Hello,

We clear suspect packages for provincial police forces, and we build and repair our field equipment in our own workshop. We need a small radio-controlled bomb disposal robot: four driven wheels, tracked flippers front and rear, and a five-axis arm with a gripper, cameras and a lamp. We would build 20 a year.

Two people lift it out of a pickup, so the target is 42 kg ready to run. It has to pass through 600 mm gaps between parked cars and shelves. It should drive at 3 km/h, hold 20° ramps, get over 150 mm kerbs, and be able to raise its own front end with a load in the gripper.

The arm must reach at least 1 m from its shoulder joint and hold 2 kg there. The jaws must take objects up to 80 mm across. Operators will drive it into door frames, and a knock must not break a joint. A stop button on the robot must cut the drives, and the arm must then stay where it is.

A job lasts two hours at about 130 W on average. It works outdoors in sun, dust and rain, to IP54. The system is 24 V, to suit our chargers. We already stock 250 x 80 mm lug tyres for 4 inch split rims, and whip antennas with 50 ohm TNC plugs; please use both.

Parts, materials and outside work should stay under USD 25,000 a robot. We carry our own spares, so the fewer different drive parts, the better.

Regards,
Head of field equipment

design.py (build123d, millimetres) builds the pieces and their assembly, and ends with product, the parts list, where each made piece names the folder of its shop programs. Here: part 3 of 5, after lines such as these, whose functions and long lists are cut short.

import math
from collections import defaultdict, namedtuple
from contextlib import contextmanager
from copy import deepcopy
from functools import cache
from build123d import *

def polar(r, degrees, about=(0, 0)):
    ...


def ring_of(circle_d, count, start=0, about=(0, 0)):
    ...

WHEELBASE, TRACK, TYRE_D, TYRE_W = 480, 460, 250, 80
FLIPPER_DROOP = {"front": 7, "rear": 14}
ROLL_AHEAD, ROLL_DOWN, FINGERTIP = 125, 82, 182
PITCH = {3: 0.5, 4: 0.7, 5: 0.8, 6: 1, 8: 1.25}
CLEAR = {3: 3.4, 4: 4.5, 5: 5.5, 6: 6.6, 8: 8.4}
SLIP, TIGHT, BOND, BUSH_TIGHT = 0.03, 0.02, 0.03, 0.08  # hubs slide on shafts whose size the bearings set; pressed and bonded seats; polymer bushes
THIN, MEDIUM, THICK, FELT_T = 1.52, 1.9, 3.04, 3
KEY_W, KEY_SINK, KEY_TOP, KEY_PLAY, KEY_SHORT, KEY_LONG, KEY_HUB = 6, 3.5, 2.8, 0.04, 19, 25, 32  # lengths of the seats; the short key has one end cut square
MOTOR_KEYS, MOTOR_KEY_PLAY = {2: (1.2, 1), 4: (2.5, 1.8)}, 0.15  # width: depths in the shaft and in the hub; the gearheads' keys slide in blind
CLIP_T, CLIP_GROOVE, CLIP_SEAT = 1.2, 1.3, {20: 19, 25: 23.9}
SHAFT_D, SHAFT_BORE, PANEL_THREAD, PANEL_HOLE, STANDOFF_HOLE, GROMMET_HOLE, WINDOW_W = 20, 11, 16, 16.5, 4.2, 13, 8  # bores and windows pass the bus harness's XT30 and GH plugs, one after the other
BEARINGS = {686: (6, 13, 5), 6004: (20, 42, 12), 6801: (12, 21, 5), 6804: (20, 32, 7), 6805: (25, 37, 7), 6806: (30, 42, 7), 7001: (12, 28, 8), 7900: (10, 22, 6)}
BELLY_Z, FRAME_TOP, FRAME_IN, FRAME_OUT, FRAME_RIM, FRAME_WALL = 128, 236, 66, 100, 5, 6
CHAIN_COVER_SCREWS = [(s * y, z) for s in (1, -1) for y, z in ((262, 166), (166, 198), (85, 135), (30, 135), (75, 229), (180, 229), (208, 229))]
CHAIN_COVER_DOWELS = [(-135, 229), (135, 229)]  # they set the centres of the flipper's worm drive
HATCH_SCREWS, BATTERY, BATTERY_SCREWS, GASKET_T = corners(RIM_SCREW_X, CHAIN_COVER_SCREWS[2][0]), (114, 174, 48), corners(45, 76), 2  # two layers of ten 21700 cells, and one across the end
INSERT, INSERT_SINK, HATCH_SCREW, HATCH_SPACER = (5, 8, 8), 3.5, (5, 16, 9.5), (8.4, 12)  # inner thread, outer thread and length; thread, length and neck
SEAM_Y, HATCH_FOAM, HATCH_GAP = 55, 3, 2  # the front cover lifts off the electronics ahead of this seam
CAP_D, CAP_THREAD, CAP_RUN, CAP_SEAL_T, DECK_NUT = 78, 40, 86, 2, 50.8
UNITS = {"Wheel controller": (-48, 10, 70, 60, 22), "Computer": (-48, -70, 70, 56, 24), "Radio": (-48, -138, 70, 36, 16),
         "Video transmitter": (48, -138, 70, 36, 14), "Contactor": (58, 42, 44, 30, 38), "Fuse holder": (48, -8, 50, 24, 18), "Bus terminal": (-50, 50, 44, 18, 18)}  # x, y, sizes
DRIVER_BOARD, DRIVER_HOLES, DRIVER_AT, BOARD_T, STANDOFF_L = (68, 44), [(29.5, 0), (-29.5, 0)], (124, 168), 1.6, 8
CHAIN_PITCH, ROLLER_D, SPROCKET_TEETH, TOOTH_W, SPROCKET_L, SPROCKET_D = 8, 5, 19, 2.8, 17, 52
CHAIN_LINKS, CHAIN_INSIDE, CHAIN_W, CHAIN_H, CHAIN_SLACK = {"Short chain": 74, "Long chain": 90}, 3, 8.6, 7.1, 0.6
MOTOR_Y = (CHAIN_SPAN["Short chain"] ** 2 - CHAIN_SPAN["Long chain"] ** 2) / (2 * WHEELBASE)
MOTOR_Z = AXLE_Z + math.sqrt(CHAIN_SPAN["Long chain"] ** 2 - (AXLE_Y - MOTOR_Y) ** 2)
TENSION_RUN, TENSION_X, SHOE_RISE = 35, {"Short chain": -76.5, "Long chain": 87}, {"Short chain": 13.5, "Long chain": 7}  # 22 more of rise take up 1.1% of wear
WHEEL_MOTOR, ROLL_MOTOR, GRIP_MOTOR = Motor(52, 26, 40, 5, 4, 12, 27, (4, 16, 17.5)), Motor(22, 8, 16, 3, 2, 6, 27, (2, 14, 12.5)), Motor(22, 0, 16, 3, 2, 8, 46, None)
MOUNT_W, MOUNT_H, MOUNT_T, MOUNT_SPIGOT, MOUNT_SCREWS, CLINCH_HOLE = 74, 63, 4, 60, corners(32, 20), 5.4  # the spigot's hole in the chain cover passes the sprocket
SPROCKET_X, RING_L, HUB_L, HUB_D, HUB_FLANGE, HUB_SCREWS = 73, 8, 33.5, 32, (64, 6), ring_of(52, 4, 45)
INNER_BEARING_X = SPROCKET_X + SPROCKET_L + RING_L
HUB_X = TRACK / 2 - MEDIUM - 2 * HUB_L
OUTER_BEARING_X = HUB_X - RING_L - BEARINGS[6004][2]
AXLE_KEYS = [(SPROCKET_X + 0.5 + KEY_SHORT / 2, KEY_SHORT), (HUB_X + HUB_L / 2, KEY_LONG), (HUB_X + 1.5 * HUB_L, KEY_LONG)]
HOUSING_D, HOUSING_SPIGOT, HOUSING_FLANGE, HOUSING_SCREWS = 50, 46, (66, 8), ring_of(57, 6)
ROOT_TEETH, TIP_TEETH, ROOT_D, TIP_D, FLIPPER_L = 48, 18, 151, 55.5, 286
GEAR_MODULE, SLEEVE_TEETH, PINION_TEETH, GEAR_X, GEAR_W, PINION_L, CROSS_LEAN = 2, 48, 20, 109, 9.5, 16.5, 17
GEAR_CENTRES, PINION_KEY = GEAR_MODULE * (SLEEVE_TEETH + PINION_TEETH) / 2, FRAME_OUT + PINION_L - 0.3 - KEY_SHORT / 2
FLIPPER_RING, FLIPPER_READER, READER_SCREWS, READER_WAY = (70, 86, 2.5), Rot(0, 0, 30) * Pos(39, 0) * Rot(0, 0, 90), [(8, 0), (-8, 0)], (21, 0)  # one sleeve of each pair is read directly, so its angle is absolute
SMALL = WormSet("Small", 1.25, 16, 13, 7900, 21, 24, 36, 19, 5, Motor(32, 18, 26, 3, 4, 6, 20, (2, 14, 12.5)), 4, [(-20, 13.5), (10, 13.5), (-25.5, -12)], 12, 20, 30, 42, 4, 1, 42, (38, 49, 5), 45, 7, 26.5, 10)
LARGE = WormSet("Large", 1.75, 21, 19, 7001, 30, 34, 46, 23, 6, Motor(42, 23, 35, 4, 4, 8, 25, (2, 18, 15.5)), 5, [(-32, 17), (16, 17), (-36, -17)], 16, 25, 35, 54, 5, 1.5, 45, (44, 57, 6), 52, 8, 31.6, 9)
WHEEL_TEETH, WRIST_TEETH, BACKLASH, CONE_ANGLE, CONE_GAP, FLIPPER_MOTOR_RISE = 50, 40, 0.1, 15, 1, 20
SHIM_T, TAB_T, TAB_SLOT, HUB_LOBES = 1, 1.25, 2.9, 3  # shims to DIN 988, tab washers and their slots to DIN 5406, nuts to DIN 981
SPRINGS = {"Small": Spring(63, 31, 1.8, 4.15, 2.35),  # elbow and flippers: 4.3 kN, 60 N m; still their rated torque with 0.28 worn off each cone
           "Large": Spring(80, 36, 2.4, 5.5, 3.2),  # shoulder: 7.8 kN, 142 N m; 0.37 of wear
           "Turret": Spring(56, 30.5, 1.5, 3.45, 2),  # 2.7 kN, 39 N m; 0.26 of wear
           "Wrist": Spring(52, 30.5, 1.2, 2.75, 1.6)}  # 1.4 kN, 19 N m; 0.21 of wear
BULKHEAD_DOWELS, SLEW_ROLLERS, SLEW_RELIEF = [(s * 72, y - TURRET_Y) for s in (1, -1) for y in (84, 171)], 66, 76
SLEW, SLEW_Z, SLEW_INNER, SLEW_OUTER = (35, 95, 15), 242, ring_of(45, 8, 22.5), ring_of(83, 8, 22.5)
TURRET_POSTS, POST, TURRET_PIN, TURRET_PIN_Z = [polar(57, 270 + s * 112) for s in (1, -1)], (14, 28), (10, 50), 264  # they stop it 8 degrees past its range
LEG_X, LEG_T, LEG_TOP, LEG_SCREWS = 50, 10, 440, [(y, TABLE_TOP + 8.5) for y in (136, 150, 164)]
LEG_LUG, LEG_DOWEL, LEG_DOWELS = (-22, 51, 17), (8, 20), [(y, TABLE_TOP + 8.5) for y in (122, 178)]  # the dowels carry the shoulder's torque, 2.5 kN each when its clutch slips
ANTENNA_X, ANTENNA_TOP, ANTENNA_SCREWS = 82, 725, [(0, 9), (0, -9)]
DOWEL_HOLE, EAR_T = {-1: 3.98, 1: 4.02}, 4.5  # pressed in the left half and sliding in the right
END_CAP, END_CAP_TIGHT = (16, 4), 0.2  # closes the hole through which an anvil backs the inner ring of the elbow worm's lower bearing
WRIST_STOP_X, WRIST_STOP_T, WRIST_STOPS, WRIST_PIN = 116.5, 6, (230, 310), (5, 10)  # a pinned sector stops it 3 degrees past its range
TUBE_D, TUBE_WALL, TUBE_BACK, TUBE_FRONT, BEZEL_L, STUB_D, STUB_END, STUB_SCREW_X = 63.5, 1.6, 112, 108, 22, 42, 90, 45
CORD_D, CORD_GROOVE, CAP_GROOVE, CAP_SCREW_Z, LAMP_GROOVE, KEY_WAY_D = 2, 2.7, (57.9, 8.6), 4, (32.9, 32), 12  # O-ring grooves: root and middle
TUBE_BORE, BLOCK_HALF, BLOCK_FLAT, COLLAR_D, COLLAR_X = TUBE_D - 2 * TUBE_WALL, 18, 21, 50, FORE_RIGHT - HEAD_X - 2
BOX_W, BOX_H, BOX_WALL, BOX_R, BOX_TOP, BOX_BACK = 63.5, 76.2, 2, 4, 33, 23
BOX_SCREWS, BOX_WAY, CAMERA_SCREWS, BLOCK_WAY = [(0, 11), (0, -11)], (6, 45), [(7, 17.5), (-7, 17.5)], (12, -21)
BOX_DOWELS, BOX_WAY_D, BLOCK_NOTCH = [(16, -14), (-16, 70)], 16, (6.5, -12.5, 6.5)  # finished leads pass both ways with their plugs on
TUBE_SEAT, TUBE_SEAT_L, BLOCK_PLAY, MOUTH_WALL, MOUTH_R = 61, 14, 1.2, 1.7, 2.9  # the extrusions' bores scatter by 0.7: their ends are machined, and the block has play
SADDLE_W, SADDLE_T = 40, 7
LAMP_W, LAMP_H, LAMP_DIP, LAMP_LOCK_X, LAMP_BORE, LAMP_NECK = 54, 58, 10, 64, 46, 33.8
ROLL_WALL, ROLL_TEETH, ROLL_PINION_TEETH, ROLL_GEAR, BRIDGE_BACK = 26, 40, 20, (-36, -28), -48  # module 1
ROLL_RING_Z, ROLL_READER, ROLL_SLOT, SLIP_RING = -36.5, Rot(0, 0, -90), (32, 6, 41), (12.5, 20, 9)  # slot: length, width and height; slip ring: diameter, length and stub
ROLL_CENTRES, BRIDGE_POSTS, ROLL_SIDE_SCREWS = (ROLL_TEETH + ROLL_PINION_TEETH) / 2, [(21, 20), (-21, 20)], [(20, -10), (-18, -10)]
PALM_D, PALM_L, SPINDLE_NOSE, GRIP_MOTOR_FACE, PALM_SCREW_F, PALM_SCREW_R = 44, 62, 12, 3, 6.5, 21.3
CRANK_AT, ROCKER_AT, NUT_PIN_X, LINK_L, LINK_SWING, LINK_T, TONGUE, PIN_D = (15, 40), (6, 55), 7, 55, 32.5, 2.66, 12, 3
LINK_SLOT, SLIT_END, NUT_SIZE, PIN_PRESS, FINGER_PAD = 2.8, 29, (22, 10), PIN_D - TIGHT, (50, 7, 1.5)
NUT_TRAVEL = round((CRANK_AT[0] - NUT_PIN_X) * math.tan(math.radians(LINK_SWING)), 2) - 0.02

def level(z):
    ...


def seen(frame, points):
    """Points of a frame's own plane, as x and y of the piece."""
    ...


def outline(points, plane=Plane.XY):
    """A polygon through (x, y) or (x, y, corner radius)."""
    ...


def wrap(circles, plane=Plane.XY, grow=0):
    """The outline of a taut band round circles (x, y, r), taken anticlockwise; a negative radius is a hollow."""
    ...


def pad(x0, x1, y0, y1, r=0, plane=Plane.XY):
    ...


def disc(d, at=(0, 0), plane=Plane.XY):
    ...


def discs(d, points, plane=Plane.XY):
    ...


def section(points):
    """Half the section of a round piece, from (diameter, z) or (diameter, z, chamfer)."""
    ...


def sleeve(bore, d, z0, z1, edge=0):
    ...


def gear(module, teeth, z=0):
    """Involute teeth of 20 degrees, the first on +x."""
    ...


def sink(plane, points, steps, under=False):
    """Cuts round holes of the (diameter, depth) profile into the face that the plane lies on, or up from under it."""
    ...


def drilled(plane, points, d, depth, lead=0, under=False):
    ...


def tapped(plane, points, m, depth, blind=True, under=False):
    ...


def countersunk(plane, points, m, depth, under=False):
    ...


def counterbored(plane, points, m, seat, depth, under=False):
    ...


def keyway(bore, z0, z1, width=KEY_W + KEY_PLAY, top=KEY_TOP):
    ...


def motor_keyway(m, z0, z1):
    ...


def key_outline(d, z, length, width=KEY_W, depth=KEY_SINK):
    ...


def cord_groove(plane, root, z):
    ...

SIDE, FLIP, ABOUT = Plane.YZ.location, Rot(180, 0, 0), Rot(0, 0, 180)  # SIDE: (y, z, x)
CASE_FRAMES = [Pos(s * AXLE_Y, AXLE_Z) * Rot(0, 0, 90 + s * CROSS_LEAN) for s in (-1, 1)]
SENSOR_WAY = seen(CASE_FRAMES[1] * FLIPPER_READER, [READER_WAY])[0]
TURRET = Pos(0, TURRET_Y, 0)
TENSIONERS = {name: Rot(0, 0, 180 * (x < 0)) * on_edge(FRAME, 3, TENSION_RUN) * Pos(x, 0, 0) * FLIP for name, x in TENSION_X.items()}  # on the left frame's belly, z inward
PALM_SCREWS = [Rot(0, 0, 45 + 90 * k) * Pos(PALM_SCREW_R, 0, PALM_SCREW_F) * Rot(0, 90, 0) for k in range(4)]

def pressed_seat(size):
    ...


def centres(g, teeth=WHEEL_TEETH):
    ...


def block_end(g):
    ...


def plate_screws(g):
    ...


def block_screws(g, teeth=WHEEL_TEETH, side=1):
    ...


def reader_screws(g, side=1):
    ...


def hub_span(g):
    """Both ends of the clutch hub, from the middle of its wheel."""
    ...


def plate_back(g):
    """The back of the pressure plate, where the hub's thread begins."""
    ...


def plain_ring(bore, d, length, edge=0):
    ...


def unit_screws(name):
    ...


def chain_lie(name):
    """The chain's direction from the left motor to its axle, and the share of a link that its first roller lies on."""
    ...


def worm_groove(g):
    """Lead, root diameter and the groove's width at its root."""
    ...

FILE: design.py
def make_saddle():
    """The screws clamp metal to metal through it. Its cradle lines it up with the tube, and its dowels the gripper housing with it."""
    under = Plane.XZ.offset(BOX_TOP)
    with BuildPart() as saddle:
        extrude(pad(-SADDLE_W / 2, SADDLE_W / 2, -BOX_TOP, SADDLE_T - BOX_TOP, 0, level(-BOX_BACK)), ROLL_AHEAD + BOX_BACK - 3)
        extrude(disc(TUBE_D, plane=level(-BOX_BACK)), ROLL_AHEAD + BOX_BACK, mode=Mode.SUBTRACT)
        drilled(under, BOX_SCREWS, CLEAR[6], SADDLE_T)
        drilled(under, [BOX_WAY], BOX_WAY_D, SADDLE_T)
        drilled(under, BOX_DOWELS, DOWEL_HOLE[-1], SADDLE_T)
    return saddle.part


def box_section(by, z, top=-BOX_TOP, r=None):
    return pad(by - BOX_W / 2, BOX_W / 2 - by, top - BOX_H + by, top - by, r or max(BOX_R - by, 1), level(z))


def make_gripper_housing():
    length = ROLL_AHEAD + BOX_BACK - 3
    with BuildPart() as box:
        extrude(box_section(0, -BOX_BACK), length)
        extrude(box_section(BOX_WALL, -BOX_BACK), length, mode=Mode.SUBTRACT)
        extrude(box_section(MOUTH_WALL, ROLL_AHEAD - ROLL_WALL - 0.5, r=MOUTH_R), ROLL_WALL, mode=Mode.SUBTRACT)
        drilled(Plane.XZ.offset(BOX_TOP + BOX_WALL), BOX_DOWELS, DOWEL_HOLE[1], BOX_WALL)
        drilled(Plane.XZ.offset(BOX_TOP + BOX_WALL), BOX_SCREWS, CLEAR[6], BOX_WALL)
        drilled(Plane.XZ.offset(BOX_TOP + BOX_H), BOX_SCREWS, KEY_WAY_D, BOX_WALL)  # they let the screws and their driver in
        drilled(Plane.XZ.offset(BOX_TOP + BOX_WALL), [BOX_WAY], BOX_WAY_D, BOX_WALL)
        drilled(Plane.YZ.offset(BOX_W / 2), seen(Pos(-ROLL_DOWN, ROLL_AHEAD), ROLL_SIDE_SCREWS), CLEAR[4], BOX_W)
    return box.part


def make_housing_cap():
    with BuildPart() as cap:
        extrude(box_section(0, -2), 2)
        extrude(box_section(BOX_WALL + 0.4, 0), 5)
        extrude(box_section(BOX_WALL + 2.4, 0), 5, mode=Mode.SUBTRACT)
    return cap.part


def make_roll_housing():
    top, seat, width = ROLL_DOWN - BOX_TOP, pressed_seat(6806), BEARINGS[6806][2]
    side = BOX_W / 2 - MOUTH_WALL - 0.1
    with BuildPart() as housing:
        extrude(box_section(0, 0, top), -3)
        extrude(pad(-side, side, top - BOX_H + MOUTH_WALL + 0.1, 26, MOUTH_R + 0.3), -ROLL_WALL)
        extrude(outline([(-side + 4, 26), (-10, 26, 7), (-10, ROLL_CENTRES + 10, 6), (10, ROLL_CENTRES + 10, 6), (10, 26, 7), (side - 4, 26), (0, 20)]), -ROLL_WALL)
        drilled(level(-ROLL_WALL), [(0, ROLL_CENTRES)], pressed_seat(686), BEARINGS[686][2], under=True)
        drilled(level(-ROLL_WALL), [(0, ROLL_CENTRES)], 10, BEARINGS[686][2] + 1, under=True)
        extrude(wrap([(s * (ROLL_SLOT[0] - ROLL_SLOT[1]) / 2, ROLL_SLOT[2], ROLL_SLOT[1] / 2) for s in (-1, 1)]), -1.5, mode=Mode.SUBTRACT)
        drilled(Plane.XY, [(0, 0)], seat, width, 0.5)
        drilled(level(-ROLL_WALL), [(0, 0)], seat, width, 0.5, under=True)
        drilled(Plane.XY, [(0, 0)], 39, ROLL_WALL)
        tapped(level(-ROLL_WALL), BRIDGE_POSTS, 3, 9, under=True)
        tapped(Plane.YZ.offset(side), ROLL_SIDE_SCREWS, 4, 8)
        tapped(Plane.YZ.offset(-side), ROLL_SIDE_SCREWS, 4, 8, under=True)
    return housing.part


def make_roll_bridge():
    """Holds the roll motor over its pinion, and the read head beside the spindle"""
    height, motor = -ROLL_WALL - BRIDGE_BACK, (0, ROLL_CENTRES)
    with BuildPart() as bridge:
        extrude(wrap([(-23.5, BRIDGE_POSTS[1][1], 5), (*BRIDGE_POSTS[0], 5), (*motor, 13)]), 4)
        extrude(outline([(-28.5, -12.5, 2), (-20, -12.5, 2), (-20, 15, 5), (-10, 15), (-10, 20), (-28.5, 20)]), 4)
        tapped(level(4), seen(ROLL_READER, reader_screws(LARGE)), 3, 4, blind=False)
        extrude(discs(10, BRIDGE_POSTS), height)
        drilled(level(height), BRIDGE_POSTS, CLEAR[3], height)
        drilled(level(4), [motor], ROLL_MOTOR.pilot + 0.1, 4)
        countersunk(level(4), ring_of(ROLL_MOTOR.circle, 2, 90, motor), 3, 4)
    return bridge.part


def make_roll_pinion():
    width = ROLL_GEAR[1] - ROLL_GEAR[0]
    with BuildPart() as pinion:
        extrude(gear(1, ROLL_PINION_TEETH), width)
        extrude(disc(14), -7)
        drilled(level(width), [(0, 0)], ROLL_MOTOR.shaft + 0.02, width + 7)
        motor_keyway(ROLL_MOTOR, -7, width)
        tapped(Plane.XZ.offset(7), [(0, -3.5)], 3, 5, blind=False)
    return pinion.part


def make_roll_spindle():
    """Hollow for the gripper's motor"""
    d = BEARINGS[6806][0]
    with BuildPart() as spindle:
        extrude(gear(1, ROLL_TEETH, ROLL_GEAR[0]), ROLL_GEAR[1] - ROLL_GEAR[0])
        revolve(section([(0, ROLL_GEAR[1]), (33.5, ROLL_GEAR[1]), (33.5, -ROLL_WALL), (d, -ROLL_WALL), (d, SPINDLE_NOSE, 0.5), (0, SPINDLE_NOSE)]), Axis.Z)
        revolve(section([(0, ROLL_RING_Z - LARGE.ring), (LARGE.bore, ROLL_RING_Z - LARGE.ring, 0.3), (LARGE.bore, ROLL_RING_Z), (d, ROLL_RING_Z), (d, ROLL_GEAR[0]), (0, ROLL_GEAR[0])]), Axis.Z)
        drilled(level(GRIP_MOTOR_FACE), [(0, 0)], GRIP_MOTOR.d + 0.1, 50)
        drilled(level(SPINDLE_NOSE), [(0, 0)], 8.4, SPINDLE_NOSE)
        counterbored(level(SPINDLE_NOSE), ring_of(GRIP_MOTOR.circle, 2), 3, 3.5, SPINDLE_NOSE - GRIP_MOTOR_FACE)
        for place in PALM_SCREWS:
            tapped(place, [(0, 0)], 4, PALM_SCREW_R - 3, blind=False)
    return spindle.part


def make_slip_ring_holder():
    """Clips on to the roll motor and keeps the slip ring's case from turning"""
    can, motor = ROLL_MOTOR.d - 2, (0, ROLL_CENTRES)
    with BuildPart() as holder:
        extrude(wrap([(0, 0, SLIP_RING[0] / 2 + 2), (*motor, can / 2 + 1.6)]), 8)
        drilled(level(8), [(0, 0)], SLIP_RING[0] + 0.2, 8)
        drilled(level(8), [motor], can, 8)
        extrude(pad(0.7 - can / 2, can / 2 - 0.7, ROLL_CENTRES, ROLL_CENTRES + can), 8, mode=Mode.SUBTRACT)
        extrude(pad(-can, can, ROLL_CENTRES + 5, ROLL_CENTRES + can), 8, mode=Mode.SUBTRACT)
    return holder.part


def palm_window(plane=Plane.XY):
    half, run = NUT_SIZE[0] / 2 + 0.05, NUT_SIZE[1] / 2 + NUT_TRAVEL
    return pad(-half, half, CRANK_AT[1] - run, CRANK_AT[1] + run, 3.3, plane)


def make_palm():
    pins, top = [(s * x, f) for s in (1, -1) for x, f in (CRANK_AT, ROCKER_AT)], Plane.XZ.offset(PALM_D / 2)
    with BuildPart() as palm:
        revolve(section([(30 + SLIP, 0, 0.3), (33.5, 0), (33.5, 1), (PALM_D, 1), (PALM_D, PALM_L, 3), (0, PALM_L), (0, CRANK_AT[1]), (9, CRANK_AT[1]), (9, SPINDLE_NOSE + 0.5), (30 + SLIP, SPINDLE_NOSE + 0.5)]), Axis.Z)
        extrude(palm_window(top), -PALM_D, mode=Mode.SUBTRACT)
        extrude([pad(-30, 30, s * TONGUE / 2, s * (TONGUE / 2 + LINK_SLOT), 0, level(SLIT_END)) for s in (1, -1)], PALM_L, mode=Mode.SUBTRACT)
        sink(top, pins, [(6.8, 0), (6.8, 8), (PIN_PRESS, 8), (PIN_PRESS, PALM_D - 8), (6.8, PALM_D - 8), (6.8, PALM_D)])
        for place in PALM_SCREWS:
            sink(place, [(0, 0)], [(10.96, -1), (CLEAR[4], 2.23), (CLEAR[4], 8)])
    return palm.part


def make_gripper_nut():
    w, l = NUT_SIZE
    with BuildPart() as nut:
        extrude(pad(-w / 2, w / 2, -l / 2, l / 2, 3.5), TONGUE / 2 - 0.1, both=True)
        tapped(Plane.XZ.offset(l / 2), [(0, 0)], 8, l, blind=False)
        drilled(level(TONGUE), [(NUT_PIN_X, 0), (-NUT_PIN_X, 0)], PIN_PRESS, 2 * TONGUE)
    return nut.part


LINK_END = polar(LINK_L, 90 - LINK_SWING)
FINGER_FACE, FINGER_L = 0.8 * FINGER_PAD[2] - CRANK_AT[0], FINGERTIP - CRANK_AT[1] - LINK_END[1]


def make_crank():
    arm = CRANK_AT[0] - NUT_PIN_X
    with BuildPart() as crank:
        extrude(wrap([(0, 0, 5.5), (*LINK_END, 4.5)]) + wrap([(0, 0, 5.5), (-arm - 1.8, 0, 4.3)]), LINK_T, dir=(0, 0, 1))
        extrude(wrap([(-arm - 1.8, 0, 1.6), (0.3 - arm, 0, 1.6)]), LINK_T, mode=Mode.SUBTRACT)
        drilled(level(LINK_T), [(0, 0)], PIN_D + SLIP, LINK_T)
        drilled(level(LINK_T), [LINK_END], PIN_PRESS, LINK_T)
    return crank.part


def make_rocker():
    with BuildPart() as rocker:
        extrude(wrap([(0, 0, 3.5), (*LINK_END, 3.5)]), LINK_T)
        drilled(level(LINK_T), [(0, 0)], PIN_D + SLIP, LINK_T)
        drilled(level(LINK_T), [LINK_END], PIN_PRESS, LINK_T)
    return rocker.part


def make_finger():
    """From the crank's pin; x points outward and y forward."""
    face, tip, second = FINGER_FACE, FINGER_L, (ROCKER_AT[0] - CRANK_AT[0], ROCKER_AT[1] - CRANK_AT[1])
    with BuildPart() as finger:
        extrude(outline([(-3, -5, 3), (5, -5, 4), (5, 4, 5), (face + 9, 28, 10), (face + 7, tip, 3), (face, tip), (face, 12, 5)], level(-TONGUE / 2)), TONGUE)
        extrude([pad(-30, 30, 24, tip, 0, level(z)) for z in (-TONGUE / 2, TONGUE / 2 - 2)], 2, mode=Mode.SUBTRACT)
        drilled(level(TONGUE), [(0, 0), second], PIN_D + SLIP, 2 * TONGUE)
    return finger.part


def make_finger_pad():
    """Rubber, so that the grip holds three times the payload"""
    length, width, t = FINGER_PAD
    with BuildPart() as facing:
        extrude(pad(-length, 0, -width / 2, width / 2, 1), t)
    return facing.part


def make_lamp_arm():
    """Screws on to the wrist's shaft as its nut, and takes the lamp's spigot."""
    length = STUB_END - BLOCK_FLAT
    with BuildPart() as stub:
        revolve(Rot(0, 0, 90) * section([(SHAFT_D, 0), (STUB_D, 0, 0.5), (STUB_D, length, 1), (36, length, 0.5), (36, 9), (SHAFT_D, 9)]), Axis.Z)
        tapped(Plane.XZ.offset(STUB_D / 2), [(0, LAMP_LOCK_X - BLOCK_FLAT)], 3, 5, blind=False)
        tapped(Plane.YZ.offset(STUB_D / 2), [(0, STUB_SCREW_X - BLOCK_FLAT)], 3, 5, blind=False)  # the head is purged with dry air here
    return stub.part

def make_lamp_body():
    side = Plane.YZ.offset(LAMP_W / 2)
    with BuildPart() as body:
        extrude(pad(-LAMP_W / 2, LAMP_W / 2, -LAMP_H / 2, LAMP_H / 2, 10, level(-36)), 64)
        chamfer(body.edges().group_by(Axis.Z)[0], 4)
        extrude(disc(35.8, plane=side), 36)
        cord_groove(side, *LAMP_GROOVE)
        extrude(side.offset(STUB_END - LAMP_LOCK_X) * (disc(40) - disc(LAMP_NECK)), 2, both=True, mode=Mode.SUBTRACT)  # the lock screw's tip keeps it captive
        drilled(level(28), [(0, 0)], LAMP_BORE, 60)
        drilled(side.offset(36), [(0, 0)], 26, 47)
    return body.part


def make_lamp_hood():
    with BuildPart() as hood:
        revolve(section([(10, -10), (LAMP_BORE - 0.2, -10, 0.5), (LAMP_BORE - 0.2, 0), (60, 0, 2), (60, 40, 0.5), (56.3, 40), (56.3, 22), (52, 22), (52, 3), (40, 3), (40, -7), (10, -7)]), Axis.Z)
    return hood.part


# ================================================================ bought parts, to their outer sizes
def screw(kind, m, length):
    key = {3: 2.5, 4: 3, 5: 4, 6: 5, 8: 6}[m] * (0.5 if kind == "Set" else 1 if kind == "Cap" else 0.8)
    head = {"Cap": [(m, 0), (1.5 * m + 1, 0), (1.5 * m + 1, m, 0.1 * m)], "Button": [(m, 0), (min(1.9 * m, 14), 0), (min(1.9 * m, 14), 0.1 * m), (1.55 * m, 0.35 * m), (m, 0.55 * m)],
            "Countersunk": [(m, -0.62 * m), (2.24 * m, 0)], "Set": [(m, 0)]}[kind]
    with BuildPart() as part:
        revolve(section([(0, -length), (m, -length, 0.1 * m), *head, (0, head[-1][1])]), Axis.Z)
        with BuildSketch(level(head[-1][1])):
            RegularPolygon(key / 2, 6, major_radius=False)
        extrude(amount=-0.45 * m, mode=Mode.SUBTRACT)
    return part.part


def captive_screw(m, length, neck):
    with BuildPart() as part:
        add(screw("Button", m, length))
        revolve(sleeve(m - 1.5 * PITCH[m], m + 1, -neck, 0), Axis.Z, mode=Mode.SUBTRACT)
    return part.part


def turned(points):
    with BuildPart() as part:
        revolve(section(points), Axis.Z)
    return part.part


def hexagon_nut(m, across, height, collar=0):
    with BuildPart() as nut:
        with BuildSketch():
            RegularPolygon(across / 2, 6, major_radius=False)
        extrude(amount=height)
        if collar:
            revolve(section([(0, height), (0.94 * across, height), (0.8 * across, height + collar), (0, height + collar)]), Axis.Z)
        drilled(level(height + collar), [(0, 0)], m, height + collar)
    return nut.part


def bearing_ring(size, inner):
    bore, d, width = BEARINGS[size]
    race = bore + 0.32 * (d - bore)
    return plain_ring(bore, race, width, 0.3) if inner else plain_ring(race + 0.04, d, width, 0.3)


def slew_ring(inner):
    bore, d, width = SLEW
    with BuildPart() as ring:
        revolve(sleeve(bore, SLEW_ROLLERS, 0, width, 0.5) if inner else sleeve(SLEW_ROLLERS + 0.1, d, 0, width, 0.5), Axis.Z)
        if inner:
            drilled(level(width), SLEW_INNER, 4, width)
        else:
            counterbored(level(width), SLEW_OUTER, 4, 4.5, width)
    return ring.part


def flanged_bush(bore, d, flange, length):
    return turned([(bore, -2, 0.5), (flange, -2), (flange, 0), (d + BUSH_TIGHT, 0), (d + BUSH_TIGHT, length - 2, 0.5), (bore, length - 2)])


def end_cap(d, length):
    """A steel cup in a rubber jacket; it stands on its closed face."""
    return turned([(0, 0), (d + END_CAP_TIGHT, 0, 0.3), (d + END_CAP_TIGHT, length, 0.5), (d - 3, length), (d - 3, 1.5), (0, 1.5)])


def grommet(wall, hole=GROMMET_HOLE):
    return turned([(hole - 3, -wall - 1.6), (hole + 4, -wall - 1.6, 1), (hole + 4, -wall), (hole, -wall), (hole, 0), (hole + 4, 0), (hole + 4, 1.6, 1), (hole - 3, 1.6)])


def cable_seal(wall, *leads):
    """A grommet whose membrane grips its leads; each is a diameter and its places."""
    with BuildPart() as seal:
        add(grommet(wall))
        extrude(disc(GROMMET_HOLE, plane=level(0.5 - wall)), 1.5)
        for d, points in leads:
            drilled(Plane.XY, points, d, wall)
    return seal.part


def parallel_key(length):
    with BuildPart() as key:
        extrude(key_outline(0, 0, length), KEY_W)
        if length == KEY_SHORT:
            split(bisect_by=level((KEY_W - length) / 2))
    return key.part


def o_ring(root):
    with BuildPart() as ring:
        Torus((root + CORD_D) / 2, CORD_D / 2)
    return ring.part


def circlip(d):
    with BuildPart() as clip:
        revolve(sleeve(CLIP_SEAT[d], d + 3.6, 0, CLIP_T), Axis.Z)
        extrude(pad(0, d, -1.5, 1.5), CLIP_T, mode=Mode.SUBTRACT)
    return clip.part


def gearmotor(m, length):
    """Gearhead, motor and its end cap; the shaft points to -z."""
    pilot = [(m.shaft + 0.1, -2), (m.pilot, -2), (m.pilot, 0)] if m.pilot else [(m.shaft + 0.1, 0)]
    head, cap = round(0.42 * length), length - 10
    with BuildPart() as case:
        revolve(section([(0, 12), (m.shaft + 4.1, 12), (m.shaft + 4.1, 9), (m.shaft + 0.1, 9), *pilot, (m.d, 0, 0.3), (m.d, head), (m.d - 2, head), (m.d - 2, cap), (m.d - 1, cap),
                         (m.d - 1, length, 1), (0, length)]), Axis.Z)
        drilled(Plane.XY, ring_of(m.circle, m.count), m.screw, 2 * m.screw, under=True)
    return case.part


def motor_output(m):
    with BuildPart() as shaft:
        revolve(section([(0, -m.shaft_l), (m.shaft, -m.shaft_l, 0.3), (m.shaft, 9.1), (m.shaft + 4, 9.1), (m.shaft + 4, 11.9), (0, 11.9)]), Axis.Z)
        if m.key:
            width, length, middle = m.key
            extrude(key_outline(m.shaft, -middle, length, width, MOTOR_KEYS[width][0]), width)
    return shaft.part


def disc_spring(s):
    """It stands on its outer rim."""
    return turned([(s.bore, s.fitted - s.t), (s.d - 2, 0), (s.d, 0), (s.d, s.t), (s.bore + 2, s.fitted), (s.bore, s.fitted)])


def tab_washer(g):
    """Its inner tab lies in the hub's slot, and one outer tab is bent up into the nut's; the others are drawn flat"""
    (body, tips, tab), floor = g.tab, g.nut / 2 - 2 + 0.1
    with BuildPart() as washer:
        with BuildSketch():
            Circle(body / 2)
            add([Rot(0, 0, 360 * k / 13) * pad(0, tips / 2, -2, 2) for k in range(1, 13)] + [pad(0, floor, -2, 2)])
            Circle(g.hub / 2 + 0.1, mode=Mode.SUBTRACT)
            add(pad(-g.hub / 2 - 1, TAB_SLOT - 0.4 - g.hub / 2, -tab / 2, tab / 2))
        extrude(amount=TAB_T)
        extrude(pad(floor, floor + TAB_T, -2, 2), TAB_T + 4)
    return washer.part


def lock_nut(g):
    with BuildPart() as nut:
        revolve(section([(g.hub, 0), (g.nut, 0, 2), (g.nut, g.nut_t, 0.5), (g.hub, g.nut_t)]), Axis.Z)
        with PolarLocations(g.nut / 2, 4):
            Box(4, 5, 3 * g.nut_t, mode=Mode.SUBTRACT)
    return nut.part


def encoder_ring(g):
    with BuildPart() as ring:
        revolve(Rot(0, 0, 90) * section([(g.bore + BOND, -g.ring), (g.bore + 3.5, -g.ring), (g.bore + 3.5, -5.5), (g.bore + 14, -5.5), (g.bore + 14, 0), (g.bore + BOND, 0)]), Axis.Z)
        keyway(g.bore, -g.ring, 0)
    return ring.part


def slip_ring(rotor):
    """From the face of the rotor's flange."""
    d, length, stub = SLIP_RING
    if rotor:
        return turned([(0, 0), (d, 0), (d, 1.5), (5, 1.5), (5, stub + 12), (0, stub + 12)])
    return turned([(0, stub + 12.1), (5.1, stub + 12.1), (5.1, stub), (d, stub, 0.3), (d, stub + length, 0.5), (0, stub + length)])


def make_encoder_reader():
    with BuildPart() as reader:
        extrude(pad(-12, 12, -4, 4, 1), 7)
        countersunk(level(7), READER_SCREWS, 3, 7)
    return reader.part


def make_thermal_pad():
    """Lies under a driver board's two bridges."""
    with BuildPart() as filler:
        extrude(pad(-21, 21, -15, -3), 5.5)
    return filler.part


def boxed_unit(size, holes, m):
    with BuildPart() as unit:
        extrude(pad(-size[0] / 2, size[0] / 2, -size[1] / 2, size[1] / 2, 4), size[2])
        chamfer(unit.edges().group_by(Axis.Z)[-1], 1)
        drilled(Plane.XY, holes, m, 2 * m, under=True)
    return unit.part


def tray_unit(name):
    return boxed_unit(UNITS[name][2:], unit_screws(name), 3)


def panel_part(depth, front):
    """A fitting on an M16 x 1 barrel; front is its section outside the panel."""
    return turned([(0, -depth), (PANEL_THREAD, -depth, 0.5), (PANEL_THREAD, 0), *front, (0, front[-1][1])])


def make_zoom_camera():
    with BuildPart() as camera:
        extrude(pad(-17, 17, -15, 22, 3), 62)
        revolve(section([(0, 55), (44, 55), (44, 96, 1), (38, 96), (34, 93), (0, 93)]), Axis.Z)
        drilled(Plane.XY, CAMERA_SCREWS, 4, 8, under=True)
    return camera.part


def make_antenna():
    top = ANTENNA_TOP - LEG_TOP - 17
    return turned([(0, 10), (10, 10), (10, 0), (15, 0), (15, 30), (14, 135), (11, 145), (10, top, 2), (0, top)])


# ================================================================ the list of pieces
pieces = {}
WHITE, BLACK, ALLOY = "#ecebe4 paint", "black plastic", "aluminium 6061-T6"
WHITE_PLASTIC, SHEET, HARD_ALLOY, SHAFT_STEEL = "#ecebe4 plastic", "aluminium 5052-H32", "aluminium 7075-T6", "alloy steel 42CrMo4"


def made(material, finish, *names):
    pieces.update({name: {"folder": name.lower().replace(" ", "_"), "material": material, "finish": finish} for name in names})


def bought(name, sold_as, grams=None, finish="steel", material=None, **words):
    pieces[name] = {key: value for key, value in dict(bought=sold_as, grams=grams, finish=finish, material=material, **words).items() if value}


def thread(male, d, pitch, z0, z1, points=((0, 0),)):
    return [{"male": male, "d": d, "pitch": pitch, "from": [*p, z0], "to": [*p, z1]} for p in points]


made(ALLOY, WHITE, "Left frame", "Right frame", "Turntable", "Left leg", "Right leg", "Left arm half", "Right arm half", "Elbow case", "Elbow cover", "Elbow housing", "Forearm", "Forearm cover",
     "Roll housing", "Palm", "Lamp arm", "Camera bezel")
made("aluminium 6063-T6", WHITE, "Camera tube", "Gripper housing")
made(ALLOY, "aluminium", "Bulkhead", "Axle housing", "Flipper spacer", "Inner plate", "Outer plate", "Small worm block", "Large worm block", "Small motor plate", "Large motor plate", "Deck cap", "Deck nut",
     "Wrist block", "Roll bridge", "Motor mount")
made(ALLOY, "black anodised aluminium", "Hub", "Lamp hood", "Saddle")
made(HARD_ALLOY, "aluminium", "Turret shaft", "Wrist shaft", "Roll spindle", "Shoulder hub", "Tip pin", "Tip ring", "Axle spacer", "Stop post", "Wrist stop")
made(SHEET, WHITE, "Nose pan", "Tail pan", "Hatch", "Gear case plate", "Antenna bracket", "Arm hatch")
made(SHEET, "aluminium", "Chain cover", "Tray")
made(SHEET, "black paint", "Rim half")
made(SHAFT_STEEL, "zinc steel", "Axle", "Cross shaft", "Shoulder shaft", "Elbow shaft")
made("steel C45", "blackened steel", "Axle sprocket", "Motor sprocket", "Sleeve", "Pinion", "Roll pinion", "Small clutch hub", "Large clutch hub", "Small pressure plate", "Large pressure plate")
made("stainless steel 304", "stainless steel", "Axle ring", "Finger")
made("stainless steel 304", "blackened steel", "Crank", "Rocker")
made("phosphor bronze", "bronze", "Gripper nut")
made("ASA", WHITE_PLASTIC, "Front cover", "Rear cover", "Wrist collar", "Gear case", "Shoulder cap", "Pod", "Wrist cap", "Tube cap", "Housing cap")
made("ASA", BLACK, "Elbow cap", "Lamp body")
made("PETG", WHITE_PLASTIC, "Arm ridge", "Elbow lid", "Cover bow")
made("PETG", BLACK, "Slip ring holder")
made("acetal (POM)", BLACK, "Root pulley", "Tip pulley", "Runner", "Chain shoe")
made("rubber EPDM", "black rubber", "Deck seal", "Finger pad")
made("foam", "black rubber", "Cover seal", "Hatch gasket", "Pod gasket")
made("felt", "grey rubber", "Turret seal", "Wrist seal", "Gear case seal")
made("FR4", "green plastic", "Power board", "Driver board")
pieces["Deck cap"]["threads"], pieces["Deck nut"]["threads"] = thread(True, CAP_THREAD, 1.5, -3, -15), thread(False, CAP_THREAD, 1.5, 0, 7)
pieces["Wrist shaft"]["threads"], pieces["Lamp arm"]["threads"] = thread(True, SHAFT_D, 1, -BLOCK_FLAT, -BLOCK_FLAT - 11), thread(False, SHAFT_D, 1, 0, 9)

GEARMOTORS = {  # face, length, grams, as sold
    "Wheel": (WHEEL_MOTOR, 122, 1150, "52 mm, brushless 24 V 150 W 5000 rpm, 66:1, 13.5 N m, with encoder and spring brake"),
    "Flipper": (SMALL.motor, 96, 360, "32 mm, 24 V 60 W 7200 rpm, 28:1, 1.85 N m, with suppression capacitors"),
    "Turret": (SMALL.motor, 74, 270, "32 mm, 24 V 25 W 5000 rpm, 30:1, 1.1 N m, with suppression capacitors"),
    "Shoulder": (LARGE.motor, 135, 740, "42 mm, 24 V 60 W 5000 rpm, 50:1, 4.2 N m, with suppression capacitors and spring brake"),
    "Elbow": (SMALL.motor, 99, 380, "32 mm, 24 V 40 W 5000 rpm, 33:1, 1.9 N m, with suppression capacitors and spring brake"),
    "Wrist": (SMALL.motor, 72, 240, "32 mm, 24 V 20 W 5000 rpm, 25:1, 0.7 N m, with suppression capacitors"),
    "Roll": (ROLL_MOTOR, 60, 125, "22 mm, 24 V 10 W 5000 rpm, 250:1, 2.5 N m, with 6 mm shaft and suppression capacitors"),
    "Grip": (GRIP_MOTOR, 68, 130, "22 mm, 24 V 10 W 5000 rpm, 53:1, 0.7 N m, with M8 lead screw on thrust bearings, encoder and suppression capacitors")}
for axis, (face, _, grams, sold) in GEARMOTORS.items():
    bought(f"{axis} motor", f"DC motor with planetary gearhead {sold}", grams, threads=thread(False, face.screw, PITCH[face.screw], 0, 2 * face.screw, ring_of(face.circle, face.count)))
    bought(f"{axis} motor shaft", f"DC motor with planetary gearhead {sold}", material="steel")
pieces["Grip motor shaft"]["threads"] = thread(True, 8, PITCH[8], -12, -GRIP_MOTOR.shaft_l)
for size, grams in {686: 3, 6004: 68, 6801: 6, 6804: 18, 6805: 22, 6806: 26, 7001: 22, 7900: 10}.items():
    kind = "angular contact ball bearing" if size > 7000 else "sealed thin section ball bearing"
    for ring, share in (("inner", 0.25), ("outer", 0.75)):
        bought(f"Bearing {size} {ring}", f"BEARING {size}" if 6000 < size < 6806 else "{} {}, {} x {} x {}".format(kind, size, *BEARINGS[size]), grams * share)
for name, s in SPRINGS.items():
    bought(f"{name} disc spring", f"disc spring {s.d} x {s.bore} x {s.t}, {'DIN 2093 C' if name == 'Small' else 'to order'}, {s.free} high when free and {s.fitted} as fitted", finish="blackened steel", material="spring steel")
for g in (SMALL, LARGE):
    pieces[f"{g.name} clutch hub"]["threads"] = thread(True, g.hub, 1.5, hub_span(g)[1] - 3, plate_back(g))
    bought(f"{g.name} worm", f"single-start worm of a matched set, module {g.module}, case-hardened and ground, keyed bore {g.motor.shaft}", material="steel")
    bought(f"{g.name} clutch shim", f"hardened shim ring DIN 988 {g.hub} x {g.shim} x {SHIM_T}", material="steel")
    bought(f"{g.name} tab washer", f"tab washer DIN 5406 MB{g.hub // 5}", material="steel")
    bought(f"{g.name} clutch nut", f"slotted lock nut DIN 981 KM{g.hub // 5}, M{g.hub} x 1.5", material="steel", threads=thread(False, g.hub, 1.5, 0, g.nut_t))
    bought(f"{g.name} encoder ring", f"magnetic ring for an absolute encoder, keyed bore {g.bore}", 14, BLACK)
    bought(f"Circlip {g.bore}", f"circlip DIN 471 {g.bore} x {CLIP_T}", finish="blackened steel", material="spring steel", flexible=True)
for name, g, teeth in (("Small", SMALL, WHEEL_TEETH), ("Wrist", SMALL, WRIST_TEETH), ("Large", LARGE, WHEEL_TEETH)):  # their flanks bear 390 MPa at most at the rated torque, of the 520 that this bronze allows
    bought(f"{name} worm wheel", f"throated worm wheel of a matched set, module {g.module}, {teeth} teeth, CuSn12Ni, bored to order", finish="bronze", material="phosphor bronze")
for part, grams in (("case", 6), ("rotor", 2)):
    bought(f"Slip ring {part}", "capsule slip ring 12.5 x 20, six circuits of 2 A", grams, BLACK)
bought("Flipper encoder ring", "flat magnetic ring for an absolute encoder, {} x {} x {}".format(*FLIPPER_RING), 25, BLACK)
bought("Encoder reader", "absolute magnetic encoder read head, 5 V, SSI", 4, "green plastic")
bought("Roller ring inner", "crossed roller bearing RU66, 35 x 95 x 15", 200, threads=thread(False, 4, PITCH[4], SLEW[2], 0, SLEW_INNER))
bought("Roller ring outer", "crossed roller bearing RU66, 35 x 95 x 15", 420)
KEYS = {KEY_SHORT: "Short key", KEY_LONG: "Long key", KEY_HUB: "Hub key"}
bought("Short key", f"parallel key DIN 6885 AB 6 x 6 x {KEY_SHORT - KEY_W // 2}", material="steel")
bought("Long key", f"parallel key DIN 6885 A 6 x 6 x {KEY_LONG}", material="steel")
bought("Hub key", f"parallel key DIN 6885 A 6 x 6 x {KEY_HUB}", material="steel")
for name, links in CHAIN_LINKS.items():
    bought(name, f"roller chain ISO 606 05B-1, {links} links with a connecting link", round(0.18 * links * CHAIN_PITCH), "blackened steel")
bought("Tension nut", "ISO7040 M8", finish="stainless steel")
bought("Tension seal", "sealing washer 8 x 14 x 2", finish="black rubber", material="rubber NBR")
bought("Belt", "endless toothed belt T10-910, 50 wide, with 30 bonded cleats", 270, "black rubber", "TPU")
bought("Tyre", "foam-filled lug tyre 250 x 80 for a 4 inch split rim", 800, "black rubber", "rubber")
bought("Sleeve bush", "flanged polymer plain bearing 50 x 55 x 10", 8, "#55585a plastic", "acetal (POM)")
bought("Plate bush", "flanged polymer plain bearing 32 x 36 x 6", 3, "#55585a plastic", "acetal (POM)")
bought("Axle seal", "radial shaft lip seal 25 x 42 x 7", 12, "black rubber", "rubber NBR")
bought("End cap", "rubber-covered gearbox end cap {} x {}".format(*END_CAP), 2, "black rubber", "rubber NBR")
bought("Harness bush", "slit flanged nylon cable bush 8 x 11 x 10, with rounded mouths", 1, BLACK, "PA6")
bought("Harness grip", "slit rubber strain relief bush 5 x 11 x 10", 1, "black rubber", "rubber EPDM")
bought("Grommet", "cable grommet 10 x 13 x 3", 1, "black rubber", "rubber EPDM")
bought("Turret grommet", "slit membrane grommet 13 x 3 for three cables", 1, "black rubber", "rubber EPDM")
for name, wall in (("Arm", 3), ("Elbow", 3), ("Cover", 3), ("Frame", FRAME_WALL)):
    bought(f"{name} grommet", f"slit membrane grommet {GROMMET_HOLE} x {wall} for one cable", 1, "black rubber", "rubber EPDM")
bought("Seam seal", "self-adhesive closed-cell foam tape 9 x 2", 1, "black rubber", "foam")
for name in ("Nose seal", "Tail seal"):
    bought(name, "self-adhesive sponge P-section strip, bulb 16", 5, "black rubber", "foam")
bought("Hatch spacer", "spacer {} x {} x {}".format(*HATCH_SPACER, HATCH_GAP), finish="aluminium", material=ALLOY)
bought("Hatch screw", "captive button head screw M{} x {}, necked over {}".format(*HATCH_SCREW), finish="stainless steel", material="stainless steel 304", threads=thread(True, 5, PITCH[5], -HATCH_SCREW[2], -HATCH_SCREW[1]))
bought("Hatch retainer", "tapped retaining washer for a captive screw M5", finish="stainless steel", material="stainless steel 304")
bought("Hatch insert", "key-locking thread insert, self-locking M{} in M{}, {} long, dry-film lubricated".format(*INSERT), finish="stainless steel", material="stainless steel 304",
       threads=thread(False, INSERT[0], PITCH[INSERT[0]], 0, INSERT[2]) + thread(True, INSERT[1], PITCH[INSERT[1]], 0, INSERT[2]))
bought("Cap O-ring", f"O-ring 56 x {CORD_D}", finish="black rubber", material="rubber NBR")
bought("Lamp O-ring", f"O-ring 32 x {CORD_D}", finish="black rubber", material="rubber NBR")
bought("Housing plug", f"blind grommet {KEY_WAY_D} x {BOX_WALL}", 1, "black rubber", "rubber EPDM")
bought("Tray grommet", "cable grommet 10 x 13 x 2", 1, "black rubber", "rubber EPDM")
bought("Sealing washer", "sealing washer 4 x 9 x 2", finish="black rubber", material="rubber EPDM")
bought("Wide grommet", "cable grommet 19 x 22 x 2", 2, "black rubber", "rubber EPDM")
bought("Short cable bush", "slit flanged nylon cable bush 13 x 16 x 10", 1, BLACK, "PA6")
bought("Thermal pad", "self-adhesive thermal gap pad 42 x 12 x 5.5, 6 W/mK", 9, "grey rubber", "silicone")
bought("Vent seal", "sealing washer 16 x 20 x 2", finish="black rubber", material="rubber EPDM")
bought("Cable bush", "flanged nylon cable bush 13 x 16 x 22", 2, BLACK, "PA6")
bought("Stop buffer", "rubber buffer sleeve 14 x 18 x 14", 2, "black rubber", "rubber NBR")
bought("Wheel nut", "ISO7040 M16", finish="blackened steel")
bought("Antenna nut", "ISO7040 M6", finish="stainless steel")
bought("Wheel washer", "ISO7089 M16", finish="blackened steel")
bought("Standoff", f"STANDOFF M3x{STANDOFF_L}")
bought("Clinch nut", "CLINCH M4")
bought("Tapping screw", "TAPPING 2.9x9.5", finish="stainless steel")
DOWELS = {"Arm dowel": (4, 16), "Frame dowel": (4, 12), "Short dowel": (4, 8), "Leg dowel": LEG_DOWEL, "Palm pin": (PIN_D, 28), "Link pin": (PIN_D, 18), "Turret stop pin": TURRET_PIN, "Wrist stop pin": WRIST_PIN}
for name, (d, length) in DOWELS.items():
    bought(name, f"hardened dowel pin ISO 8734, {d} x {length}", finish="stainless steel", material="stainless steel 420")
bought("Battery", "lithium-ion battery pack 25.2 V 12 Ah, 7S3P of 21700 cells, cased, with protection board and thermistor", 1900, "blue plastic", threads=thread(False, 4, PITCH[4], 0, 8, BATTERY_SCREWS))
for name, sold, grams, finish in (("Wheel controller", "two-channel brushless motor controller 24 V 2 x 15 A, RS-485, with an enable input that cuts torque and brakes", 130, "red paint"), ("Computer", "embedded computer 5 V 5 W with IMU, video switch and RS-485", 110, "aluminium"),
                                  ("Radio", "command radio modem 5 V 1 W with coaxial antenna socket", 50, "aluminium"), ("Video transmitter", "video transmitter 12 V 4 W with coaxial antenna socket", 50, "aluminium"),
                                  ("Contactor", "DC contactor 24 V 50 A, with a normally closed mirror contact", 95, BLACK), ("Fuse holder", "two-way fuse holder with 40 A and 7.5 A 32 V blade fuses", 30, BLACK),
                                  ("Bus terminal", "terminal block 40 A with three 10 A and one 3 A 32 V blade fuses", 30, BLACK)):
    bought(name, sold, grams, finish, threads=thread(False, 3, PITCH[3], 0, 6, unit_screws(name)))
PANEL_PARTS = {  # as sold, grams, finish, depth, section outside the panel
    "Driving camera": ("sealed flush-mount video camera 12 V 1 W", 25, BLACK, 22, [(29, 0), (29, 4, 1), (18, 4), (15, 2.5)]),
    "Stop button": ("latching emergency stop button, normally closed, 24 V 3 A", 20, "red plastic", 24, [(22, 0), (22, 6), (14, 6), (14, 10), (30, 10), (30, 18, 3)]),
    "Main switch": ("sealed latching main switch 24 V 5 A", 15, BLACK, 24, [(20, 0), (20, 3, 1), (13, 3), (13, 6, 1)]),
    "Charge socket": ("sealed 2-pole charging socket 30 V 5 A with cap", 15, BLACK, 14, [(21, 0), (21, 9, 1)]),
    "Vent": ("membrane pressure vent plug", 4, BLACK, 8, [(19, 0), (19, 8, 2)])}
for name, (sold, grams, finish, depth, _) in PANEL_PARTS.items():
    bought(name, sold + ", M16 x 1", grams, finish, threads=thread(True, PANEL_THREAD, 1, 0, -depth))
bought("Panel nut", "panel nut M16 x 1", 3, threads=thread(False, PANEL_THREAD, 1, 0, 3))
bought("Microphone", "sealed electret microphone capsule 8 mm", 1, BLACK)
bought("Zoom camera", "zoom block video camera 12 V 3 W, with serial control", 130, BLACK, threads=thread(False, 4, PITCH[4], 0, 8, CAMERA_SCREWS))
bought("Window", "glass window 56 x 3", 18, "clear", "glass")
bought("Lamp module", "LED spot module 24 V 3 W with reflector and driver", 20, BLACK)
bought("Antenna socket", "antenna base on an M6 stud, with 50 ohm TNC socket and side cable entry", 18, "chrome", threads=thread(True, 6, 1, 0, -11.5) + thread(True, 10, 1, 14, 23))
bought("Antenna", "sheathed whip antenna with TNC plug", 45, BLACK, threads=thread(False, 10, 1, 0, 10))
bought("Lamp lock screw", "knurled thumb screw M3 x 6", 3, "#8c1c1c plastic", threads=thread(True, 3, PITCH[3], 0, -6))

# ================================================================ where each copy lies, in the order of assembly
places, bodies, joins, order = defaultdict(list), {"hull": []}, [], [[]]
joints, couples, drives, loops, stops, cables = [], [], [], [], [], []
HERE, UP, DOWN = Location(), (0, 0, 1), (0, 0, -1)
SCREW_STANDARD = {"Cap": "ISO4762", "Button": "ISO7380", "Countersunk": "ISO10642", "Set": "ISO4026"}


def spot(frame, point=(0, 0, 0)):
    return [round(v, 4) for v in (frame * Pos(*point)).position]


def heading(frame, way=UP):
    return [round(v, 6) for v in (frame * Pos(*way)).position - frame.position]


def copy_of(piece, frame, body):
    places[piece].append(frame)
    bodies.setdefault(body, []).append(f"{piece}-{len(places[piece])}")
    return bodies[body][-1]


def step(names, frame, way, travel, **words):
    """One step of the order; way is in the frame's axes, or a list of moves."""
    move = {"path": [heading(frame, w) for w in way]} if isinstance(way, list) else {"from": heading(frame, way), "travel": travel} if way else {}
    order[-1].append({"put": names, **(move if any("put" in s for s in order[-1]) else {}), **words})


def put(piece, frame, body, way=UP, travel=40, join=None, **words):
    name = copy_of(piece, frame, body)
    step([name], frame, way, travel, **words)
    if join:
        joins.append([name, *join])
    return name


def put_all(piece, frame, points, body, way=UP, travel=20, join=None):
    names = [copy_of(piece, frame * Pos(*p), body) for p in points]
    step(names, frame, way, travel)
    joins.extend([name, *join] for name in names if join)
    return names


def fasten(kind, m, length, frame, points, body, under=False, reach=1):
    """Screws whose heads bear on the frame's plane, from above or from under it."""
    piece = f"{kind} screw M{m}x{length}, nylon patch"
    bought(piece, f"{SCREW_STANDARD[kind]} M{m}x{length}", finish="stainless steel")
    return put_all(piece, frame * FLIP if under else frame, [(x, -y if under else y) for x, y in points], body, travel=length + reach)


def bearing(size, frame, inner, outer, way=UP, travel=30, shaft=None, housing=None):
    """Both rings, each on its body; shaft or housing names the copy that it is pressed to."""
    rings = [copy_of(f"Bearing {size} inner", frame, inner), copy_of(f"Bearing {size} outer", frame, outer)]
    step(rings, frame, way, travel)
    joins.extend([ring, seat, "press"] for ring, seat in zip(rings, (shaft, housing)) if seat)


def key(frame, d, z, length, body, shaft, way=(1, 0, 0)):
    put(KEYS[length], frame * Pos(d / 2, 0, z), body, way, 7, (shaft, "press"))


def clip(frame, d, z, body, shaft, way=1, travel=20):
    put(f"Circlip {d}", frame * Pos(0, 0, z) * (HERE if way > 0 else FLIP), body, UP, travel, (shaft, "snap"))


@contextmanager
def aside(name, frame, way=UP, travel=80, **words):
    order.append([])
    yield
    steps = order.pop()
    order[-1].append({"group": name, "steps": steps})
    step(["@" + name], frame, way, travel, **words)


def hinge(name, on, frame, way=UP, **words):
    joints.append({"name": name, "type": "hinge", "on": on, "moves": name, "at": spot(frame), "axis": heading(frame, way), **words})


def drive(joint, by, rated, peak, speed, **words):
    drives.append({"joint": joint, "by": by, "rated": rated, "peak": peak, "speed": speed, **words})


def motor(axis, frame, body, turning, way=UP, travel=50, turn=0):
    pair = [copy_of(f"{axis} motor", frame, body), copy_of(f"{axis} motor shaft", frame * Rot(0, 0, turn), turning)]
    step(pair, frame, way, travel)
    return pair


def panel_fitting(piece, frame, wall, body):
    put(piece, frame, body)
    put("Panel nut", frame * Pos(0, 0, -wall) * FLIP, body, UP, PANEL_PARTS[piece][3])


def board(piece, frame, holes, body, way=UP, travel=50):
    put(piece, frame, body, way, travel)
    fasten("Cap", 3, 6, frame * Pos(0, 0, BOARD_T), holes, body)


def fit_driver(card, sheet, body):
    """A driver board on a sheet, whose far face is the frame's plane."""
    put_all("Standoff", card, DRIVER_HOLES, body, DOWN, join=(sheet, "press"))  # self-clinching; their heads aren't drawn
    put("Thermal pad", card * Pos(0, 0, THICK), body, join=(sheet, "glue"))
    board("Driver board", card * Pos(0, 0, STANDOFF_L), DRIVER_HOLES, body)


def worm_frame(g, wheel, teeth=WHEEL_TEETH, side=1):
    """The worm block's place beside a wheel, on its +y or -y side."""
    return wheel * (HERE if side > 0 else FLIP) * Pos(0, centres(g, teeth), 0)


def worm_axis(block):
    return block * Plane((0, 0, 0), (0, -1, 0), (1, 0, 0)).location


def fit_far_bearing(g, name, block, carrier):
    bearing(g.bearing, worm_axis(block) * Pos(0, 0, -g.far) * FLIP, f"{name} worm", carrier, DOWN, 2 * block_end(g))


def fit_worm(g, axis, name, block, carrier, seat, screwed=False):
    """Where the wheel is there first, the worm is screwed through its teeth. It is pressed home in the far bearing, and the gearhead's keyed shaft slides into it."""
    along, end, turning = worm_axis(block), block_end(g), f"{name} worm"
    with aside(turning, along, UP, 2 * end, **({"lead": worm_groove(g)[0], "at": spot(along)} if screwed else {})):
        spindle = put(f"{g.name} worm", along, turning)
        bearing(g.bearing, along * Pos(0, 0, g.near), turning, carrier, shaft=spindle)
        joins.append([bodies[carrier][-1], seat, "glue"])  # retaining compound
    joins.append([bodies[turning][0], spindle, "press"])
    with aside(f"{name} motor", along, UP, 40):
        put(f"{g.name} motor plate", along * Pos(0, 0, end), carrier)
        pair = motor(axis, along * Pos(0, 0, end + g.plate), carrier, turning)
        fasten("Countersunk", g.motor.screw, 2 * g.plate, along * Pos(0, 0, end), ring_of(g.motor.circle, 4), carrier, under=True)
    fasten("Cap", g.motor.screw, 2 * g.plate, along * Pos(0, 0, end + g.plate), plate_screws(g), carrier)
    hinge(turning, carrier, along)
    return pair, spindle


def fasten_block(g, wheel, carrier, seats, teeth=WHEEL_TEETH, side=1):
    """The block lies on the carrier's face, and its screws come through the carrier from behind."""
    for point, seat in zip(block_screws(g, teeth, side), seats):
        fasten("Countersunk", g.mount, 2 * math.ceil(seat / 2 + 3), wheel * Pos(0, 0, -g.half - seat), [point], carrier, under=True)


def fit_worm_block(g, axis, name, wheel, carrier, seat, way, teeth=WHEEL_TEETH, side=1):
    place = worm_frame(g, wheel, teeth, side)
    with aside(f"{name} worm drive", wheel, way, 60):
        block = put(f"{g.name} worm block", place, carrier)
        fit_far_bearing(g, name, place, carrier)
        fitted = fit_worm(g, axis, name, place, carrier, block)
    fasten_block(g, wheel, carrier, [seat] * len(g.mounts), teeth, side)
    return fitted


def fit_reader(g, wheel, carrier, side=1):
    put("Encoder reader", wheel * Pos(0, reader_screws(g, side)[0][1], -g.half), carrier)
    fasten("Countersunk", 3, 10, wheel * Pos(0, 0, 7 - g.half), reader_screws(g, side), carrier)


def fit_ring(g, keyed, body, way=UP, travel=70):
    put(f"{g.name} encoder ring", keyed * Pos(0, 0, hub_span(g)[0]), body, way, travel)


def fit_clutch(g, spring, wheel, keyed, body, travel=80, teeth=WHEEL_TEETH, side=1, **words):
    """The bronze wheel is gripped between two ground steel cones by a pair of disc springs that meet at their rims.

    Each clutch is run in on the bench; the nut is then set to the springs' fitted height, the slip torque is checked and the tab is bent up.
    It slips only when struck, so wheel and hub stand as one body
    """
    rims = plate_back(g) + SHIM_T + SPRINGS[spring].fitted
    top = rims + SPRINGS[spring].fitted
    put(f"{g.name} clutch hub", keyed, body, UP, travel)
    gearwheel = put(f"{g.name if teeth == WHEEL_TEETH else 'Wrist'} worm wheel", wheel * Rot(0, 0, 90 * side), body, UP, travel, **words)
    put(f"{g.name} pressure plate", keyed, body, UP, travel)
    put(f"{g.name} clutch shim", keyed * Pos(0, 0, plate_back(g)), body, UP, travel)
    put(f"{spring} disc spring", keyed * Pos(0, 0, rims) * FLIP, body, DOWN, travel)
    put(f"{spring} disc spring", keyed * Pos(0, 0, rims), body, UP, travel)
    put(f"{g.name} tab washer", keyed * Pos(0, 0, top), body, UP, travel)
    put(f"{g.name} clutch nut", keyed * Pos(0, 0, top + TAB_T), body, UP, travel)
    return gearwheel


def mesh(follows, joint, ratio, follower, driver):
    couples.append({"follows": follows, "drive": joint, "ratio": ratio, "between": [follower, driver]})


# ---- the two sides: the right one is the left one turned round
SIDES = {"left": SIDE, "right": ABOUT * SIDE}
Corner = namedtuple("Corner", "side end chain case flipper axle")
CORNERS, held = {}, {}
for side, frame in SIDES.items():
    for k, name in enumerate(CHAIN_LINKS):
        end, (slant, share) = ("front", "rear")[k ^ (side == "right")], chain_lie(name)
        lie, middle = (180 + FLIPPER_DROOP[end], -FLIPPER_DROOP[end])[k], frame * Pos(CASE_FRAMES[k].position)
        notch = 360 / ROOT_TEETH  # the axle is turned, tooth by tooth in its chain, until the pulley meets the belt's teeth
        turn = min((slant - 90 + (share + j) * 360 / SPROCKET_TEETH for j in range(SPROCKET_TEETH)), key=lambda a: round(abs((a - lie + notch / 2) % notch - notch / 2), 3))
        CORNERS[f"{side} {end}"] = Corner(side, end, name, frame * CASE_FRAMES[k], middle * Rot(0, 0, lie), middle * Rot(0, 0, turn))


def fit_tensioner(frame, rise, outward):
    """With the shoe held high on the screw, the lock nut is run down until the seal is squeezed, and then turns with the screw; the seal's drag keeps the setting."""
    put("Tension nut", frame * Pos(0, 0, FRAME_RIM), "hull", (-outward, 0, 0))
    put("Chain shoe", frame * Pos(0, 0, rise), "hull", [(0, 0, 15 - rise), (-60 * outward, 0, 0)])
    put("Tension seal", frame * FLIP, "hull")
    fasten("Button", 8, 55, frame * Pos(0, 0, -0.8 * GASKET_T), [(0, 0)], "hull", under=True)

def build_side(side):
    frame, flippers, output = SIDES[side], "front" if side == "left" else "rear", f"{side} motor sprocket"
    own = {name: c for name, c in CORNERS.items() if c.side == side}
    case = put(f"{side.title()} frame", SIDE * Pos(0, 0, FRAME_IN if side == "left" else -FRAME_IN), "hull")
    shaft, belly = frame * Pos(MOTOR_Y, MOTOR_Z), frame * SIDE.inverse()
    put_all("Frame dowel", frame * Pos(0, 0, FRAME_IN - 4), CHAIN_COVER_DOWELS, "hull", DOWN, join=(case, "press"))
    put_all("Frame dowel", TURRET * Pos(0, 0, FRAME_TOP - FRAME_RIM), BULKHEAD_DOWELS[:2] if side == "left" else BULKHEAD_DOWELS[2:], "hull", join=(case, "press"))
    put_all("Hatch insert", belly * Pos(0, 0, BELLY_Z + INSERT_SINK), [p for p in HATCH_SCREWS if p[0] > 0], "hull", DOWN)
    bearing(6804, shaft * Pos(0, 0, SPROCKET_X + SPROCKET_L + 0.5), output, "hull", DOWN, housing=case)
    for name, place in TENSIONERS.items():
        fit_tensioner(belly * place, SHOE_RISE[name], math.copysign(1, TENSION_X[name]))
    for name, c in own.items():
        wheel = f"{name} wheel"
        bearing(6804, c.case * Pos(GEAR_CENTRES, 0, FRAME_OUT - BEARINGS[6804][2]), f"{c.end} cross shaft", "hull", housing=case)
        with aside(f"{name} axle housing", c.case):
            housing = put("Axle housing", c.case * Pos(0, 0, FRAME_OUT), "hull")
            bearing(6004, c.case * Pos(0, 0, INNER_BEARING_X), wheel, "hull", DOWN, housing=housing)
            bearing(6004, c.case * Pos(0, 0, OUTER_BEARING_X), wheel, "hull", housing=housing)
            order[-1].insert(-1, {"put": [copy_of("Axle spacer", c.case * Pos(0, 0, INNER_BEARING_X + BEARINGS[6004][2]), wheel)], "from": heading(c.case), "travel": 60})
            put("Axle seal", c.case * Pos(0, 0, HUB_X - RING_L), "hull", join=(housing, "press"))
        fasten("Countersunk", 4, 12, c.case * Pos(0, 0, FRAME_OUT - FRAME_WALL), HOUSING_SCREWS, "hull", under=True)  # they end 2 under the flipper's thrust face
        with aside(f"{name} axle", c.axle, DOWN, 200):
            held[wheel] = put("Axle", c.axle * Pos(0, 0, SPROCKET_X), wheel)
            key(c.axle * FLIP, SHAFT_D, -AXLE_KEYS[0][0], KEY_SHORT, wheel, held[wheel])
            outward = c.chain == "Short chain"
            held[name, "sprocket"] = put("Axle sprocket", c.axle * Pos(0, 0, SPROCKET_X + SPROCKET_L * outward) * (FLIP if outward else HERE), wheel, DOWN if outward else UP, 200)
            put("Axle ring", c.axle * Pos(0, 0, SPROCKET_X + SPROCKET_L), wheel, UP, 180)
        hinge(wheel, "hull", Pos(c.axle.position) * Pos(TRACK / 2 * (1 if side == "left" else -1), 0, 0), (1, 0, 0))
    sprocket = put("Motor sprocket", shaft * Pos(0, 0, SPROCKET_X), output, DOWN)
    hinge(output, "hull", shaft * Pos(0, 0, SPROCKET_X), UP if side == "left" else DOWN)
    for name, c in sorted(own.items()):
        row = SPROCKET_X + (SPROCKET_L - TOOTH_W / 2 if c.chain == "Short chain" else TOOTH_W / 2)
        loop = put(c.chain, shaft * Pos(0, 0, row) * Rot(0, 0, chain_lie(c.chain)[0]), "hull", None, in_place="threaded")
        ends = [(output, sprocket), (f"{name} wheel", held[name, "sprocket"])][::1 if c.end == "front" else -1]
        couples.append({"follows": ends[0][0], "drive": ends[1][0], "between": [ends[0][1], ends[1][1]], "belt": loop})
    reader = frame * CASE_FRAMES[1] * FLIPPER_READER * Pos(0, 0, FRAME_OUT)
    put("Frame grommet", frame * Pos(*SENSOR_WAY, FRAME_OUT), "hull", join=(case, "snap"))
    put("Encoder reader", reader, "hull")
    fasten("Countersunk", 3, 12, reader * Pos(0, 0, 7), READER_SCREWS, "hull")
    with aside(f"{side} chain cover", frame, DOWN, 60):
        cover = put("Chain cover", frame * Pos(0, 0, FRAME_IN - THICK), "hull")
        put_all("Clinch nut", shaft * Pos(0, 0, FRAME_IN), MOUNT_SCREWS, "hull", join=(cover, "press"))
        put("Cover grommet", frame * Pos(*SENSOR_WAY, FRAME_IN), "hull", join=(cover, "snap"))
        fit_driver(frame * Pos(*DRIVER_AT, FRAME_IN) * FLIP, cover, "hull")
        fit_flipper_drive(side, flippers)
    fasten("Button", 4, 10, frame * Pos(0, 0, FRAME_IN - THICK), CHAIN_COVER_SCREWS, "hull", under=True)
    mount = shaft * Pos(0, 0, FRAME_IN - THICK - MOUNT_T)
    with aside(f"{side} wheel motor", frame, DOWN, 40):
        put("Motor mount", mount, "hull")
        pair = motor("Wheel", mount * Pos(0, 0, MOUNT_T) * FLIP, "hull", output)
        fasten("Button", 5, 10, shaft * Pos(0, 0, FRAME_IN), ring_of(WHEEL_MOTOR.circle, 4), "hull")
    fasten("Button", 4, 10, mount, MOUNT_SCREWS, "hull", under=True)
    fasten("Set", 4, 5, shaft * Plane.ZX.offset(WHEEL_MOTOR.shaft / 2 + 5).location, [(SPROCKET_X + SPROCKET_L / 2, 0)], output, reach=30)
    drive(f"{side} front wheel", pair, 13, 25, 456, brake=True)


def cross_frame(end):
    """The cross shaft, turned so that its pinions mesh with the sleeves."""
    c = CORNERS["left front" if end == "front" else "right rear"]
    sleeve_turn = 180 + FLIPPER_DROOP[end] - (90 - CROSS_LEAN)
    return c.case * Pos(GEAR_CENTRES, 0) * Rot(0, 0, 180 + 180 / PINION_TEETH - sleeve_turn * SLEEVE_TEETH / PINION_TEETH)
